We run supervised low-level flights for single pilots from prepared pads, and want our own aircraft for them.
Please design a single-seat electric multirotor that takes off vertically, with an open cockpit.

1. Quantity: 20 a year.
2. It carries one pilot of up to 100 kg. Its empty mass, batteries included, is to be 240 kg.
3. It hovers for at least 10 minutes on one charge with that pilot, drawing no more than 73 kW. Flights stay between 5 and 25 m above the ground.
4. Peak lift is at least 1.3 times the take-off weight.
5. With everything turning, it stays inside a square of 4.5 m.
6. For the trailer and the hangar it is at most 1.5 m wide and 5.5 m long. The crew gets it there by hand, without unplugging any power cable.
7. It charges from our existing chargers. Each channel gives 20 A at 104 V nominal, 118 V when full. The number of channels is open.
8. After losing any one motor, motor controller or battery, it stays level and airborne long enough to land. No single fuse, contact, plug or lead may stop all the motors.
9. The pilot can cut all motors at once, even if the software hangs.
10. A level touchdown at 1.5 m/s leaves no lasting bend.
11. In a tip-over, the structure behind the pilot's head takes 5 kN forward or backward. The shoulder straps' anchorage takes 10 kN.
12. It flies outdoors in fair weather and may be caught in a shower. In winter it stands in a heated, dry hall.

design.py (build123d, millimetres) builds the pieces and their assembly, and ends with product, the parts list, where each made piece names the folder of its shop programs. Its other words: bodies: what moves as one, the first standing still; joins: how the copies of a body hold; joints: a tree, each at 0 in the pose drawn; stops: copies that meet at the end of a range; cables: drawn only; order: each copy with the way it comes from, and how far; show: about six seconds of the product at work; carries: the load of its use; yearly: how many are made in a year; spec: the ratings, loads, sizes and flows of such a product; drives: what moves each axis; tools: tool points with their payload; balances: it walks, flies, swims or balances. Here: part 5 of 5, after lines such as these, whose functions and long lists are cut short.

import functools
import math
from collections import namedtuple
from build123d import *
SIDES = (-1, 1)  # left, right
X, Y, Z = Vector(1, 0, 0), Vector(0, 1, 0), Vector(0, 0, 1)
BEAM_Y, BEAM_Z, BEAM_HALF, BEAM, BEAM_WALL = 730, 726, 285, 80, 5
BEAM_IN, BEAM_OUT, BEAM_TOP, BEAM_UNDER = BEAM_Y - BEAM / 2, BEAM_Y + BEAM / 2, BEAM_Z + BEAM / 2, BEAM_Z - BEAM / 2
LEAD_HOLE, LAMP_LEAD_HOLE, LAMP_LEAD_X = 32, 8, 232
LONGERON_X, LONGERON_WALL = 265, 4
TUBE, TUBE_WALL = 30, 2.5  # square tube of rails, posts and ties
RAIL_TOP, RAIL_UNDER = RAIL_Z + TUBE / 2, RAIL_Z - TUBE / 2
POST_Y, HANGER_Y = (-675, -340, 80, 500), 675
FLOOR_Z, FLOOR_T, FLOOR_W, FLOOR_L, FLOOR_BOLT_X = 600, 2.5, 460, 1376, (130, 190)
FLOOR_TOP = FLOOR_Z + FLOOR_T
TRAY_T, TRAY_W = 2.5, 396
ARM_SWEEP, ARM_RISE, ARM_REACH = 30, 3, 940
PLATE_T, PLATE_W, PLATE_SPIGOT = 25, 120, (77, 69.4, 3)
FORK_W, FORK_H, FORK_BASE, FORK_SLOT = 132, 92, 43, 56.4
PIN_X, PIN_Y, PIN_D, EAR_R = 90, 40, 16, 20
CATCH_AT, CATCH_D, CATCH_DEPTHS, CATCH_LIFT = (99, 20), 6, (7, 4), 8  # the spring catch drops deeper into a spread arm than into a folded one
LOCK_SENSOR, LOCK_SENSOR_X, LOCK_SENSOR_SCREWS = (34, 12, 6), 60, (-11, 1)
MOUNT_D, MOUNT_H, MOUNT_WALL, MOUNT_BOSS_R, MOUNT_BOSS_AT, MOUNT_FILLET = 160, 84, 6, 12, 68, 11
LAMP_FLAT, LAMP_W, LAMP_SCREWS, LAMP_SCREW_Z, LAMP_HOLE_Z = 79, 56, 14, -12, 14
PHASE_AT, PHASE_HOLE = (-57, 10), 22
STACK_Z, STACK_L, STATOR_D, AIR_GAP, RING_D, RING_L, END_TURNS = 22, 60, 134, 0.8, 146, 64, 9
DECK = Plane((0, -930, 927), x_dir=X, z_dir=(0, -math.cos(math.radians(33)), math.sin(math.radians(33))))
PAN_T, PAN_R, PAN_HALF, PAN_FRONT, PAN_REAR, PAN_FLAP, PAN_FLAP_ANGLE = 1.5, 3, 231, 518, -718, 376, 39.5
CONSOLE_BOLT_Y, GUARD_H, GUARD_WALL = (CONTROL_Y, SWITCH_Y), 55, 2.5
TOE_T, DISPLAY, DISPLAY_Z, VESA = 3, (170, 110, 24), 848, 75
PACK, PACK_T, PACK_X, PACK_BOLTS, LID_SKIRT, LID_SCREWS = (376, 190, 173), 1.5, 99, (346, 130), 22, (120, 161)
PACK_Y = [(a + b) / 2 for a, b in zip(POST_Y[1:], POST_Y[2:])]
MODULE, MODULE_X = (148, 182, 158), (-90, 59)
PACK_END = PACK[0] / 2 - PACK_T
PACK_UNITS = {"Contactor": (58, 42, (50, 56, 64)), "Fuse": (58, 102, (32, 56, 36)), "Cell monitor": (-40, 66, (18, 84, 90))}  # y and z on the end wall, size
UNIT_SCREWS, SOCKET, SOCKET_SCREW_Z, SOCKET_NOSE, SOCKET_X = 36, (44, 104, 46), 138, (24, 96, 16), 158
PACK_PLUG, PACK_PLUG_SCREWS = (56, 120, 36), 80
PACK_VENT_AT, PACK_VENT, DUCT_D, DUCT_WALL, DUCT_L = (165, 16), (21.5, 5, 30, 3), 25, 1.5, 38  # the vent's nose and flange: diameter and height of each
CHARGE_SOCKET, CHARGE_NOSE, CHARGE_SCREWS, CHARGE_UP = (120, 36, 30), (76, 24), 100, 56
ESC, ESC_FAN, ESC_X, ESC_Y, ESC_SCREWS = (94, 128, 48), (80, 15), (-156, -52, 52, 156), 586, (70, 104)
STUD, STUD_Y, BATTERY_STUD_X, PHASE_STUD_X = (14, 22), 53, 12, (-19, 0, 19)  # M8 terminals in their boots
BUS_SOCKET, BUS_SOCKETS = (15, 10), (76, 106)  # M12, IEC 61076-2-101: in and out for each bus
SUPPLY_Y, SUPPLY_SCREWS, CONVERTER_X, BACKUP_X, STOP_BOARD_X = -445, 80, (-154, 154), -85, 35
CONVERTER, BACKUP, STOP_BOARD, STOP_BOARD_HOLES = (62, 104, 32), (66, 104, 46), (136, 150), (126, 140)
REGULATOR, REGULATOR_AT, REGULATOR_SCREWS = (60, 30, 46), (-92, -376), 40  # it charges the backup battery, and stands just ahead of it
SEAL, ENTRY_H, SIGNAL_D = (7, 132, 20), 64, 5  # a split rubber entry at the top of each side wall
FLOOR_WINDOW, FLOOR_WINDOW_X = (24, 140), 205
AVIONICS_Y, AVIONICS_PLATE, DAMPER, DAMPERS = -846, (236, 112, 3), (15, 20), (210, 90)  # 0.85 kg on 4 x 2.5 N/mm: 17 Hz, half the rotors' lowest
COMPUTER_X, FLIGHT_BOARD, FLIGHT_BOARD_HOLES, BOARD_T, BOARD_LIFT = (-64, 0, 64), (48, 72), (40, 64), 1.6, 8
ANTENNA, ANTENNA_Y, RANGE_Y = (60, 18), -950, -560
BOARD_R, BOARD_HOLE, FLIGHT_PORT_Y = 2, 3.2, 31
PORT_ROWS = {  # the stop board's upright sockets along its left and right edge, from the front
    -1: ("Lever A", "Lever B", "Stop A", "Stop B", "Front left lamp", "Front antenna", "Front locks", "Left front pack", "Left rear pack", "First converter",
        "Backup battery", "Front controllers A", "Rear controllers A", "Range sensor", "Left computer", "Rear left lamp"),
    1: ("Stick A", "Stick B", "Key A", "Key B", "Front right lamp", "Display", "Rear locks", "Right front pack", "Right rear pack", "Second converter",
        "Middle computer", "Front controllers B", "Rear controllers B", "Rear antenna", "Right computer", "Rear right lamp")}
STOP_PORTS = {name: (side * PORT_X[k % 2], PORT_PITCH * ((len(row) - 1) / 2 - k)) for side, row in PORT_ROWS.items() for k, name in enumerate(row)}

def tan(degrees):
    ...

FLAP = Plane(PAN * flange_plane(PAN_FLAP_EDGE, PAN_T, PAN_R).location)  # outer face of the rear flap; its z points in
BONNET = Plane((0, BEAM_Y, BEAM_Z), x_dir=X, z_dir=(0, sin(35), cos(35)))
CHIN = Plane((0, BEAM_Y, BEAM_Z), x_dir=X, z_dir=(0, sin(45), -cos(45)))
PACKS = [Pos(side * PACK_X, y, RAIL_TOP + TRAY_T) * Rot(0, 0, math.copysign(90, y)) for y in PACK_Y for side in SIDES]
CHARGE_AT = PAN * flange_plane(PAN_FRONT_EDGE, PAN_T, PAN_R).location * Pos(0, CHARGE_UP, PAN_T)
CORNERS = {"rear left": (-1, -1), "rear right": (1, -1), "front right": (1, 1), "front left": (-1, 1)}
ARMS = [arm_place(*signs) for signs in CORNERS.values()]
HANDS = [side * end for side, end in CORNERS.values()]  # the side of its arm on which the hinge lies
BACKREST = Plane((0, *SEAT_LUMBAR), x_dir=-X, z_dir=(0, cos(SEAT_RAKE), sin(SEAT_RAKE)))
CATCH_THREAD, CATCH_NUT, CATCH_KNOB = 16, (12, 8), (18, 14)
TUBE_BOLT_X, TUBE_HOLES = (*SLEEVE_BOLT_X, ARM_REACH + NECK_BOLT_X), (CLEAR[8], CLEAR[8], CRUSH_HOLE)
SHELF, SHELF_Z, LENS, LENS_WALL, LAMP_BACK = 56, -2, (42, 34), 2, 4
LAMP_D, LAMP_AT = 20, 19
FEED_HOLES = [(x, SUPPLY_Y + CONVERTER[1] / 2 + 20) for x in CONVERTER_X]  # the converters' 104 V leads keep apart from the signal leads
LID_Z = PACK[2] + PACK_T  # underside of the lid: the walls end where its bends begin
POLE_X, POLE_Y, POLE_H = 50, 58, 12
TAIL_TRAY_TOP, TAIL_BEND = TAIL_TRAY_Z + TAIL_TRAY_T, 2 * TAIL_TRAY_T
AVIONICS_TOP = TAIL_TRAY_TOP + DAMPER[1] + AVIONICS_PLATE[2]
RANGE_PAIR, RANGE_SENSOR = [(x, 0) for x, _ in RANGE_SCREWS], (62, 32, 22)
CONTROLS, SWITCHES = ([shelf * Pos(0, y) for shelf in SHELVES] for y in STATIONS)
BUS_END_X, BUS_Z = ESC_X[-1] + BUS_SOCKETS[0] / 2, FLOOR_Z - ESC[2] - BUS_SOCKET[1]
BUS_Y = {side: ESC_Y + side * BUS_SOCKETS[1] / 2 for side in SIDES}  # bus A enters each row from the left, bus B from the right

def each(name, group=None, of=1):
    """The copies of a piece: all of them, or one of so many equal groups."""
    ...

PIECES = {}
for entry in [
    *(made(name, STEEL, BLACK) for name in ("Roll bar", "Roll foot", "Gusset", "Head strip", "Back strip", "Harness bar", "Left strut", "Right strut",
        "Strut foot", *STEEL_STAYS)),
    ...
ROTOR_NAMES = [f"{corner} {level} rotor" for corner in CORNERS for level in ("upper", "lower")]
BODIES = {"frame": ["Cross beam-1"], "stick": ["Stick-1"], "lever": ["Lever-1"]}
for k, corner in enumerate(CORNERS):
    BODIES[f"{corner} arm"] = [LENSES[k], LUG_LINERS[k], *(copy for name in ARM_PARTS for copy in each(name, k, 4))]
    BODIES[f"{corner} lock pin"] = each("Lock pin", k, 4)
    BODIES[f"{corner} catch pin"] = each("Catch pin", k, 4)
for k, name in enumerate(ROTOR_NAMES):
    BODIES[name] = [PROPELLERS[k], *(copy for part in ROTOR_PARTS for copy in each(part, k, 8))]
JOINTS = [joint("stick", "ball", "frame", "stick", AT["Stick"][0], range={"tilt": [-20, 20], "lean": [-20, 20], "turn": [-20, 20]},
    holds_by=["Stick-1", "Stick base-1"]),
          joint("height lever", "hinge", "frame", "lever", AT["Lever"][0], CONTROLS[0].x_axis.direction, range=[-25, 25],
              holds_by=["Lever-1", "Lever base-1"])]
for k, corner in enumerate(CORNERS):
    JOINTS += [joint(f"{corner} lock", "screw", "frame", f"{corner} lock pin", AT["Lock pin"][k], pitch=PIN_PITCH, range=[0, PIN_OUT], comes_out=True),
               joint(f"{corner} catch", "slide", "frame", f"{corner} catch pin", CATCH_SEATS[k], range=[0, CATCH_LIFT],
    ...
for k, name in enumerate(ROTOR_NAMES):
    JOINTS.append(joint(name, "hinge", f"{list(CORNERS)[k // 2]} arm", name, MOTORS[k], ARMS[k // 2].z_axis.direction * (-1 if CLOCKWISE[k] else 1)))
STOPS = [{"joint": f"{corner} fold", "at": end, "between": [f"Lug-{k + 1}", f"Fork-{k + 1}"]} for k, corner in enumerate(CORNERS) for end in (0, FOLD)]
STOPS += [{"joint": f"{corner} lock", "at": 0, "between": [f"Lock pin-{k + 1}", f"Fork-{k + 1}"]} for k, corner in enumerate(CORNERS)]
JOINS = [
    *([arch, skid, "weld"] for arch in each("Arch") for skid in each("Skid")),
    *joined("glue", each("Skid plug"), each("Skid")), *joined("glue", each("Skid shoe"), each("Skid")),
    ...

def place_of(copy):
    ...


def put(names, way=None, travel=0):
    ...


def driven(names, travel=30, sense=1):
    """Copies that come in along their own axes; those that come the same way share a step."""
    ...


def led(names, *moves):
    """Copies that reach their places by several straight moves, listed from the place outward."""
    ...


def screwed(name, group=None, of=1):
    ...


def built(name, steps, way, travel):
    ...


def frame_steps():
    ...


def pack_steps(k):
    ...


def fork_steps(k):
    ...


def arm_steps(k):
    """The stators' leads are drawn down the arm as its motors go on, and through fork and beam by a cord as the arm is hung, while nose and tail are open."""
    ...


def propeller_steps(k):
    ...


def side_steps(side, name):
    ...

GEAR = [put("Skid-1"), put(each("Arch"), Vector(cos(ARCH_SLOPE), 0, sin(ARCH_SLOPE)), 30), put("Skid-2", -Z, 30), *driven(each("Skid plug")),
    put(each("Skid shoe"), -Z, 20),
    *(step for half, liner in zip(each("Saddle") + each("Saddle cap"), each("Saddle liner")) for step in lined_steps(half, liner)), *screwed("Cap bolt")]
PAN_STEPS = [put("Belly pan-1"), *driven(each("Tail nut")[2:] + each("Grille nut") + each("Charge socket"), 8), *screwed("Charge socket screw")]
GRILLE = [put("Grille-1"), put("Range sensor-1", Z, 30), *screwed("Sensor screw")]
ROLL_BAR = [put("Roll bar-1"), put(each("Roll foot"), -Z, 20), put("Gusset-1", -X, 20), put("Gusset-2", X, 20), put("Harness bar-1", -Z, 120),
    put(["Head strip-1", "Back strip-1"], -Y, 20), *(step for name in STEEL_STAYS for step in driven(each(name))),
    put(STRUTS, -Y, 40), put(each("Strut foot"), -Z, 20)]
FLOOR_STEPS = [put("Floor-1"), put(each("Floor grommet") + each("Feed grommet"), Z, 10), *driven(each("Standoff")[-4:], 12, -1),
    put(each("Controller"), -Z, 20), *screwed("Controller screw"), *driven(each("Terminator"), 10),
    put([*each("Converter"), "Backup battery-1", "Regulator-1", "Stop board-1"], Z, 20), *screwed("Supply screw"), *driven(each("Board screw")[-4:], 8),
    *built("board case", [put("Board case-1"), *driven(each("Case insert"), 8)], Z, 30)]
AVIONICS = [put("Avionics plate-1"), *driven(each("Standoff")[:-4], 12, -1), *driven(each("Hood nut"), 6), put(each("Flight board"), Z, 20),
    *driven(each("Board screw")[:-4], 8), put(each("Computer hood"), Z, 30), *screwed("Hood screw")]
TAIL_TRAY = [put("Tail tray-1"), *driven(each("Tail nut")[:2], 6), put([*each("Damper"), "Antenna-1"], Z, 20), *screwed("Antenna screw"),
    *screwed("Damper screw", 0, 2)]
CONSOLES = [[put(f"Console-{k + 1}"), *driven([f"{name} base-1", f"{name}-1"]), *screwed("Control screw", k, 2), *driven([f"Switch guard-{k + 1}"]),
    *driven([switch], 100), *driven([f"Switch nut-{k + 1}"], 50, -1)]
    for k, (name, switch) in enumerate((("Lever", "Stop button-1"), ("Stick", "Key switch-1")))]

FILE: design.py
ORDER = [
    *frame_steps(),
    {"group": "belly", "steps": PAN_STEPS}, led("@belly", Y * 20, -Z * 260), *built("landing gear", GEAR, -Z, 60), *driven(each("Saddle washer"), 10),
    *screwed("Saddle bolt"), *driven(each("Vent duct"), DUCT_L + 5), *built("floor", FLOOR_STEPS, Z, 360), *screwed("Floor screw"),
    put(each("Cable seal"), Z, 30), put("Case lid-1", Z, 20), *screwed("Case screw"),
    *built("tail tray", TAIL_TRAY, -Y, 40), led(each("Tray screw"), -Y * 18, Z * 50, -Y * 260),
    {"group": "avionics", "steps": AVIONICS}, led("@avionics", Z * 13, -Y * 260), led(each("Damper screw", 1, 2), Z * 20, -Y * 260), put("Antenna-2", Z, 20),
    *built("roll bar", ROLL_BAR, Z, 30), *screwed("Roll bar bolt"), *driven(each("Roll bar washer"), 20), *driven(each("Roll bar nut"), 20),
    *screwed("Strut screw"),
    *built("toe board", [put("Toe board-1"), put("Display-1", -Y, 20), *screwed("Display screw")], -Y, 20), *screwed("Toe board screw"),
    *(step for k in range(4) for step in pack_steps(k)), *driven(each("Pack screw"), 2 * TUBE), *driven(each("Pack plug"), 20), *screwed("Plug screw"),
    *built("cover", [put("Battery cover-1"), *driven(each("Seat nut"), 6)], Z, 360), *screwed("Cover screw"),
    *(step for k in range(2) for step in built(f"console {k + 1}", CONSOLES[k], Z, 100)), *screwed("Console bolt"), *driven(each("Console washer"), 20),
    *driven(each("Console nut"), 20),
    *built("seat", [put("Seat-1"), put("Seat pad-1", Z, 50), put(["Back pad-1", "Head pad-1"], BACKREST.z_dir, 40)], Z, 450),
    put(each("Seat washer"), Z, 50), *screwed("Seat screw"), *screwed("Seat back screw"),
    {"put": ["Harness-1"], "in_place": "threaded"}, *screwed("Lap belt bolt"), *screwed("Crotch strap screw"),
    *(led(nut, place_of(nut).z_axis.direction * 16, -Y * 120, Z * 200, X * 200 * side) for nut, side in zip(each("Lap belt nut"), SIDES)),
    put("Hoop pane-1", -Y, 20), put("Hoop fairing-1", -Y, 120), *driven(each("Shell screw")[12:16], 18),
    *side_steps(-1, "Left"), *side_steps(1, "Right"),
    *(step for k in range(4) for step in fork_steps(k) + arm_steps(k)), *built("grille", GRILLE, -Z, 30), *screwed("Grille screw"),
    put("Tail yoke-1", -Y, 150), put(["Left tail leg-1", "Right tail leg-1"], -FLAP.z_dir, 60), *screwed("Tail screw"),
    put("Tail deck-1", DECK.z_dir, 250), put("Hatch-1", DECK.z_dir, 30), *driven(each("Shell screw")[16:], 18),
    put("Bonnet-1", BONNET.z_dir, 130), put("Chin-1", CHIN.z_dir, 180), *screwed("Cowl screw"),
    *(step for k in range(8) for step in propeller_steps(k))]

# Rails
#   104 V (118 V full), four of them, each floating and watched by its insulation monitor: one pack (2 x 14 cells, 42 Ah) -> contactor -> two 250 A fuses ->
#     socket and plug -> the outer controller of its own corner and the inner one of the opposite corner, each by a red and a black 25 mm2 silicone lead:
#     95 A in the hover, 226 A for seconds at peak torque and 92 V. Each rear pack also feeds one converter, through a 3 A fuse inside the pack.
#   12 V (13.8 V in flight), rails A and B; either can carry all that flight needs, 3.7 A at most. Each has its own converter, with the backup battery behind
#     a diode, its own 7 A fuse and its own pole of the key switch. Each flight computer is fed from both, by a fuse and a diode from each;
#     every other load has a fuse on one rail.
#   Coil 12 V, 1.4 A: each rail -> its own pole of the stop button -> a fuse and a diode to each contactor's coil -> the stop board's transistors, which two of
#     the three flight computers must switch on. The stop button and the key cut all eight motors; no single fuse, contact, plug or lead does.
#   Charge, 20 A a pack: socket under the nose -> a lead to each pack's plug and its monitor's charge switch, and one to the backup battery's regulator,
#     whose two poles are linked in the socket to the left rear pack's.
# Loads and inputs
#   Motors: one controller each, by the stator's own leads: a sleeved bundle of three 16 mm2 phases in 200 C silicone and the thermistor's pair, 100 A in the
#     hover. It runs unbroken to the controller's studs, and gets its lugs once it is drawn in. The motors are sensorless and have no brakes.
#   CAN buses A and B, 500 kbit/s: each is one line from a terminator through the front row of controllers, the stop board and the rear row to a second
#     terminator; all else hangs on stubs of under 2 m. The controllers, each with its own fan, and the flight computers are on both.
#   Stick and lever: two channels each, on a four-core lead to rail and bus A and another to rail and bus B. Key switch, stop button: a lead for each pole.
#   Contactor coils and cell monitors: each pack's six-core lead from the stop board.
#   Flight computers: an eight-core lead each (12 V, both buses, the arming line, the lock line).
#   Lock line: the contacts of the four catches and the four lock sensors, in series. Open, it forbids arming; in flight it only warns.
#   Display, both receivers, range sensor: a four-core lead each (12 V and one bus). Lamps: a two-core lead each.
BEND = 3.13  # a cable's bends, in diameters
RED, DARK, ORANGE, GREY = "red rubber", "black rubber", "orange rubber", "grey rubber"


def cable(diameter, finish, corners, arm=None, onward=()):
    """Straight runs and bends from corner to corner on the frame, then onward in an arm's own coordinates."""
    stops = [("frame", Vector(p)) for p in corners] + [(f"{list(CORNERS)[arm]} arm", (ARMS[arm] * Pos(p)).position) for p in onward]
    ways = [(b - a).normalized() for (_, a), (_, b) in zip(stops, stops[1:])]
    through = [(*stops[0], ways[0])]
    for (body, corner), coming, going in zip(stops[1:], ways, ways[1:]):
        reach = BEND * diameter * tan(coming.get_angle(going) / 2)
        through += [(body, corner - coming * reach, coming), (body, corner + going * reach, going)] if reach > 0.5 else [(body, corner, going)]
    through.append((*stops[-1], ways[-1]))
    return {"d": diameter, "finish": finish, "through": [[body, list(at), list(way)] for body, at, way in through]}


def on_arm(k, *point):
    return tuple((ARMS[k] * Pos(*point)).position)


def port(name, x):
    """Up from a socket of the stop board, and out through its case's seal as far as x."""
    start, y, z = STOP_BOARD_X + STOP_PORTS[name][0], SUPPLY_Y + STOP_PORTS[name][1], FLOOR_TOP + ENTRY_H
    return [(start, y, FLOOR_Z + BOARD_LIFT + BOARD_T), (start, y, z), (x, y, z)]


def turned_to(name, x, z):
    """From the stop board to x, then up or down to z."""
    run = port(name, x)
    return [*run, (*run[-1][:2], z)]


def along_longeron(name, y):
    """From the stop board forward to y; the leads lie one above another on the longeron's inner face."""
    side = 1 if STOP_PORTS[name][0] > 0 else -1
    x, z = side * LANE_X, BEAM_UNDER + 13 + 7 * PORT_ROWS[side].index(name)
    return [*turned_to(name, x, z), (x, y, z)]


LANE_X, LID_TOP, OVER_BEAM = LONGERON_X - TUBE / 2 - 6, RAIL_TOP + TRAY_T + LID_Z + PACK_T, BEAM_TOP + 8
STUD_TIP, BATTERY_STUD_Y, PHASE_STUD_Y = FLOOR_Z - ESC[2] - STUD[1], ESC_Y - STUD_Y, ESC_Y + STUD_Y
PHASE_D, PHASE_Z, NECK_PASS = 18, 10, 15.5  # the bundles cross the fold one above the other, so that both bend alike, to a radius of 56
WAVE_START, WAVE_PITCH, WAVE_COUNT = 165, 96, 6  # slack in the arm: the waves give 70 mm, and the fold takes 40


def waves(middle, swing, z):
    crests = [(WAVE_START + WAVE_PITCH * (n + 0.55), swing * (-1) ** n, z) for n in range(WAVE_COUNT)]
    return [(WAVE_START, *middle), *crests]


def phase_bundle(k, level):
    """level: 1 for the upper motor, -1 for the lower."""
    side, end = list(CORNERS.values())[k]
    x, y_beam, low, z = side * ESC_X[3 if level > 0 else 2], end * BEAM_Y, STUD_TIP + 10, level * PHASE_Z
    rise = [(x, y_beam, BEAM_Z + 14)] if level > 0 else [(x, y_beam, BEAM_Z + 20), (side * 190, y_beam - end * 24, BEAM_Z - 8)]
    bolt, hole, pass_y = TUBE_BOLT_X[-1], (ARM_REACH + PHASE_AT[0], level * PHASE_AT[1]), level * NECK_PASS
    onward = [*waves((0, z), 36, z)[:-1], (bolt - 126 + 9 * level, -25 - 3 * level, z), (bolt - 55, pass_y, z), (bolt - 5, pass_y, -z), (*hole, -z),
        (*hole, level * (MOUNT_H / 2 + STACK_Z - END_TURNS))]
    return cable(PHASE_D, ORANGE, [(x, end * (PHASE_STUD_Y + STUD[0] / 2), low), (x, y_beam, low), *rise, on_arm(k, -18, 0, z), on_arm(k, PLATE_T, 0, z)], k,
        onward)


def lamp_lead(k):
    """It crosses the mount midway between the two shaft nuts, drawn taut and tied in the neck."""
    corner, (side, end) = list(CORNERS.items())[k]
    x, z, y, name = side * LAMP_LEAD_X, BEAM_Z + LAMP_HOLE_Z, -HANDS[k] * 9, f"{corner.capitalize()} lamp"
    run = [*along_longeron(name, BEAM_IN - 80), (x, BEAM_IN - 30, z)] if end > 0 else turned_to(name, x, z)
    onward = [(WAVE_START - 14, y, 0), *waves((1.6 * y, 20), 23, 22), (TUBE_BOLT_X[-1], 11, 22), (ARM_REACH - 98, 0, 20), (ARM_REACH - 72, -8, 18),
        (ARM_REACH - 30, 0, 0), (ARM_REACH + 30, 0, 0), (ARM_REACH + 60, 0, LAMP_HOLE_Z),
        (ARM_REACH + LAMP_FLAT + LAMP_BACK + LAMP_AT - LAMP_D / 2, 0, LAMP_HOLE_Z)]
    return cable(4, DARK, [*run, (x, end * (BEAM_IN + 18), z), on_arm(k, -12, 1.6 * y, 0), on_arm(k, PLATE_T, y, 0)], k, onward)

def lock_leads():
    """From the stop board to one lock sensor of each beam, from each sensor to its catch, and from catch to catch."""
    runs, z, back, nut = [], FORK_H / 2 + LOCK_SENSOR[2] / 2, LOCK_SENSOR_X - LOCK_SENSOR[0] / 2, CATCH_AT[0] - CATCH_NUT[0] / 2
    for k, hand in enumerate(HANDS):
        y = hand * (CATCH_AT[1] - 2)
        runs.append([on_arm(k, back + 12, -hand * (PIN_Y - LOCK_SENSOR[1] / 2), z), on_arm(k, back + 12, y, z), on_arm(k, nut, y, z)])

    def inward(k):
        (side, end), y = list(CORNERS.values())[k], HANDS[k] * (CATCH_AT[1] + 2)
        return [on_arm(k, nut, y, z), on_arm(k, -10, y, z), (side * 190, end * (BEAM_OUT - 4), BEAM_TOP + 3)]

    def to_sensor(k):
        return [on_arm(k, x, -HANDS[k] * PIN_Y, z) for x in (-40, back)]

    runs += [inward(k) + inward(k + 1)[::-1] for k in (0, 2)]
    runs += [[*turned_to("Rear locks", 190, OVER_BEAM), (190, 60 - BEAM_IN, OVER_BEAM), *to_sensor(1)],
        [*along_longeron("Front locks", BEAM_IN - 150), (-LANE_X, BEAM_IN - 80, OVER_BEAM), *to_sensor(3)]]
    return [cable(4, DARK, run) for run in runs]


PACK_MIDDLE = dict(zip(SIDES, PACK_Y))
FEED_LANE, SIGNAL_LANE = {-1: 202, 1: 213}, 223  # beside the packs, under the floor's edge: the rear pack's feeds, the front pack's, the thin leads
THIN_Z, UNDER_TIES, CROSSING_Z, PAIR_GAP = LID_TOP + 32, FLOOR_Z - TUBE - 7, STUD_TIP - 33, 13


def from_plug(side, end, x, reach, lane, z):
    """Out of a pack's plug, and in a loop over the lid to a lane."""
    face = PACK_MIDDLE[end] + end * (SOCKET_X - PACK_PLUG[0] / 2)
    return [(side * x, face, z), (side * x, face - end * reach, z), (side * lane, face - end * reach, z)]


def pack_feeds(side, end):
    """The red and black leads from one pack's plug to its two controllers, each pair one above the other."""
    lane, leads, corner = FEED_LANE[end], [], PACK_MIDDLE[end] + end * (PACK[0] / 2 - 10)
    for drop, inward in ((0, 1), (PAIR_GAP, -1)):
        z, high, low, stud = UNDER_TIES + 3 - drop, UNDER_TIES - 12 - drop, CROSSING_Z - drop, inward * BATTERY_STUD_X
        outer, inner = side * (ESC_X[3] - stud), -side * (ESC_X[2] - stud)
        near = [*from_plug(side, end, 138, 60, lane, z), (side * lane, corner, UNDER_TIES - drop), (outer, corner + end * 36, STUD_TIP + 16),
            (outer, end * (BATTERY_STUD_Y - STUD[0] / 2), STUD_TIP + 16)]
        down = [(200, high), (POST_Y[1] - 10, high), (POST_Y[1] - 115, low)] if end > 0 else [(100, low)]
        far = [*from_plug(side, end, 120, 73, lane, z), *((side * lane, *at) for at in down), (side * lane, -end * (BATTERY_STUD_Y + side * 36), low),
            (inner, -end * BATTERY_STUD_Y, low), (inner, -end * BATTERY_STUD_Y, STUD_TIP)]
        leads += [cable(10, RED if side * end * inward < 0 else DARK, run) for run in (near, far)]
    return leads


def pack_wiring(pack):
    """Inside a pack: flat flexible bus bars, and the monitor's leads."""
    (low, high), z, top = MODULE_X, PACK_T + MODULE[2] + POLE_H / 2, PACK_T + MODULE[2]
    (_, contactor_z, contactor), (_, fuse_z, fuse), (monitor_y, monitor_z, monitor) = PACK_UNITS.values()
    x, socket, face, contactor_top = PACK_END - 16, LID_Z - SOCKET[2], PACK_END - monitor[0], contactor_z + contactor[2] / 2
    bars = [[(low + POLE_X + 8, POLE_Y, z), (high - POLE_X - 8, POLE_Y, z)],
            [(high + POLE_X + 8, POLE_Y, z), (x - 25, POLE_Y, z), (x - 25, POLE_Y, contactor_top)],
            [(x, POLE_Y, contactor_top), (x, POLE_Y, fuse_z - fuse[2] / 2)],
            *([(x + side * 8, 38, fuse_z + fuse[2] / 2), (x + side * 8, 38, socket)] for side in SIDES),
            [(low - POLE_X, POLE_Y - 8, z + 2), (low - POLE_X, -30, z + 2), (PACK_END - SOCKET[0], -30, z + 2)]]
    leads = [[(x, 48, fuse_z + fuse[2] / 2), (x, 48, socket)],
             [(face + 9, -20, monitor_z + monitor[2] / 2), (face + 9, -20, socket)],
             [(face, -60, 100), (high + MODULE[0] / 2, -60, 100)],
             [(face + 9, -76, monitor_z + monitor[2] / 2), (face + 9, -76, top + 10), (low, -76, top + 10), (low, -76, top)],
             [(face + 9, POLE_Y - contactor[1] / 2, contactor_z), (face + 9, monitor_y + monitor[1] / 2, contactor_z)]]
    return [cable(d, finish, [(pack * Pos(*p)).position for p in run]) for d, finish, runs in ((5, ORANGE, bars), (3, GREY, leads)) for run in runs]


def under_floor(side):
    """One side's leads to its packs, and its bus's trunks to both rows of controllers."""
    hand, bus = ("Left", "A") if side < 0 else ("Right", "B")
    runs, lane, window, low = [], side * SIGNAL_LANE, side * FLOOR_WINDOW_X, BUS_Z - 22
    for end, pack, z, shift in ((1, "front", UNDER_TIES - 14, 6), (-1, "rear", UNDER_TIES - 7, -2)):
        runs.append([*from_plug(side, end, 90, 56, SIGNAL_LANE, THIN_Z), (lane, PACK_MIDDLE[end] - 130, z), (lane, POST_Y[1] - 45, z),
            *turned_to(f"{hand} {pack} pack", window + side * shift, z)[::-1]])
    ends = {end: [(side * BUS_END_X, end * BUS_Y[side], z) for z in (low, BUS_Z)] for end in SIDES}
    forward = [(window, POST_Y[1] + 40, low), *((side * FEED_LANE[1], y, low) for y in (POST_Y[1] + 140, POST_Y[3] - 10))]
    return [*runs, [*turned_to(f"Front controllers {bus}", window, low), *forward, *ends[1]],
        [*turned_to(f"Rear controllers {bus}", window, low), *[(window, -ESC_Y, low)] * (side > 0), *ends[-1]]]


def to_console(k):
    """Both channels of one side's control, and both poles of its switch."""
    runs = []
    for names, place, depth in zip((PORT_ROWS[SIDES[k]][:2], PORT_ROWS[SIDES[k]][2:4]), (CONTROLS[k], SWITCHES[k]), (0, 45 - GUARD_WALL)):
        for name, end in zip(names, SIDES):
            below, at = (tuple((place * Pos(0, 4 * end, z)).position) for z in (4 * end - 68, -depth))
            runs.append([*along_longeron(name, at[1] - 50 + 10 * end), below, at])
    return runs


def low_voltage():
    runs = [run for k, side in enumerate(SIDES) for run in under_floor(side) + to_console(k)]
    runs.append([*turned_to("Range sensor", 6 - FLOOR_WINDOW_X, BUS_Z - 32), (0, RANGE_Y + 90, BUS_Z - 32), (0, RANGE_Y + 90, RAIL_TOP + 60),
        (0, RANGE_Y, RAIL_TOP + 40), (0, RANGE_Y, RAIL_UNDER - PAN_T + RANGE_SENSOR[2])])
    for name, side, finish in (("Display", 1, [(0, BEAM_IN + 20, DISPLAY_Z), (0, BEAM_IN - TOE_T, DISPLAY_Z)]),
            ("Front antenna", -1, [(-65, BEAM_IN + 14, OVER_BEAM), (-ANTENNA[0] / 2 - 14, BEAM_Y, OVER_BEAM), (-ANTENNA[0] / 2, BEAM_Y, OVER_BEAM)])):
        runs.append([*along_longeron(name, BEAM_IN - 110), (side * 230, BEAM_IN - 30, OVER_BEAM), (side * 222, BEAM_IN + 14, OVER_BEAM), *finish])
    for name, x, size in zip(("First converter", "Second converter", "Backup battery"), (*CONVERTER_X, BACKUP_X), (CONVERTER, CONVERTER, BACKUP)):
        runs.append(turned_to(name, x, FLOOR_TOP + size[2]))
    y, board_top = AVIONICS_Y + FLIGHT_PORT_Y, AVIONICS_TOP - AVIONICS_PLATE[2] + BOARD_LIFT + BOARD_T
    for name, rise, x in zip(("Left computer", "Middle computer", "Right computer"), (COMPUTER_X[0], 135, 155), COMPUTER_X):
        runs.append([*turned_to(name, rise, OVER_BEAM), (x, 20 - BEAM_IN, OVER_BEAM), (x, y, OVER_BEAM), (x, y, board_top)])
    runs.append([*turned_to("Rear antenna", 140, OVER_BEAM), *((COMPUTER_X[2] / 2, y, OVER_BEAM) for y in (20 - BEAM_IN, -BEAM_OUT - 30)),
        (0, ANTENNA_Y, board_top + 30), (0, ANTENNA_Y, TAIL_TRAY_TOP + ANTENNA[1])])
    links = [[(x, end * y, BUS_Z - drop) for x, drop in ((a, 0), (a, 18), (b, 18), (b, 0))] for end in SIDES for y in BUS_Y.values()
        for a, b in ((left + BUS_SOCKETS[0] / 2, right - BUS_SOCKETS[0] / 2) for left, right in zip(ESC_X, ESC_X[1:]))]
    return [cable(SIGNAL_D, GREY, run) for run in runs] + [cable(4, GREY, run) for run in links]


def converter_feed(side):
    (x, y), lane, z = FEED_HOLES[SIDES.index(side)], side * SIGNAL_LANE, FLOOR_TOP + 22
    return cable(5, ORANGE, [*from_plug(side, -1, 102, 46, SIGNAL_LANE, THIN_Z), (lane, POST_Y[1] + 40, UNDER_TIES), (lane, y, UNDER_TIES), (x, y, UNDER_TIES),
        (x, y, z), (x, SUPPLY_Y + CONVERTER[1] / 2, z)])


def charge_leads():
    """From the packs' plugs and the regulator, forward along the sides of the packs and down into the socket; and from the regulator to its battery."""
    runs, lane, z = [], FEED_LANE[-1], RAIL_TOP + 78

    def arriving(side, x, height):
        end = (CHARGE_AT * Pos(side * x, CHARGE_SOCKET[1] / 2, CHARGE_SOCKET[2] - 8)).position
        return [(side * lane, end.Y - 42, height), (side * lane, end.Y, height), (end.X, end.Y, height), tuple(end)]

    for side in SIDES:
        front = [(SIGNAL_LANE, 420, THIN_Z), (SIGNAL_LANE, 430, z + 36)]
        rear = [(lane, 100, CROSSING_Z + 12), (lane + 10, 200, CROSSING_Z + 12), (lane + 10, 300, z + 25)]
        for end, x, reach, way, pole in ((1, 102, 46, front, 30), (-1, 78, 66, rear, 40)):
            runs.append([*from_plug(side, end, x, reach, way[0][0], THIN_Z), *((side * a, b, c) for a, b, c in way), *arriving(side, pole, z + 40 - pole)])
    (across_x, middle), top = REGULATOR_AT, FLOOR_TOP + REGULATOR[2]
    x, y, over = 6.5 - FLOOR_WINDOW_X, middle - 10, top - 6
    runs.append([(across_x - REGULATOR[0] / 2, y, over), (x, y, over), (x, y, z - 10), *arriving(-1, 50, z - 10)])
    output = [(across_x, middle, top), (across_x, middle, top + 10), (across_x, middle - 30, top + 10), (across_x, middle - 30, FLOOR_TOP + BACKUP[2])]
    return [cable(6, ORANGE, run) for run in runs] + [cable(3, GREY, output)]


CABLES = [*(phase_bundle(k, level) for k in range(4) for level in SIDES), *map(lamp_lead, range(4)), *lock_leads(),
    *(lead for signs in CORNERS.values() for lead in pack_feeds(*signs)), *(lead for pack in PACKS for lead in pack_wiring(pack)), *low_voltage(),
    *map(converter_feed, SIDES), *charge_leads()]

HOVER = {name: 1440 for name in ROTOR_NAMES}
product = {
    "name": "Single-seat coaxial octocopter",
    "yearly": 20,
    "pieces": PIECES, "bodies": BODIES, "joins": JOINS, "joints": JOINTS, "stops": STOPS, "cables": CABLES, "order": ORDER,
    "drives": [{"joint": name, "by": [f"Stator-{k + 1}", f"Magnet ring-{k + 1}"], "rated": 50, "peak": 76, "speed": 14400, "brake": False}
        for k, name in enumerate(ROTOR_NAMES)],
    "tools": [{"on": "Seat-1", "at": [0, -130, 850], "payload_kg": 100}],
    "balances": True,
    "carries": [{"on": ["Seat pad-1"], "newtons": 1000}],
    "show": [
        {"move": {name: 180 for name in ROTOR_NAMES}, "seconds": 1},
        {"light": True, "seconds": 0.2},
        {"move": {**HOVER, "height lever": -22}, "seconds": 1.6, "steady": True},
        {"move": {**{name: 2880 for name in ROTOR_NAMES}, "height lever": 0, "stick.tilt": 16}, "seconds": 1.6, "steady": True},
        {"move": {**{name: 3600 for name in ROTOR_NAMES}, "height lever": 22, "stick.tilt": 0}, "seconds": 1.6}],
    "spec": {"grams": 240000, "volts": 104, "watts": 73000, "loads": [{"on": f"Motor mount-{k + 1}", "newtons": 1500, "way": [0, 0, 1]} for k in range(4)]}}
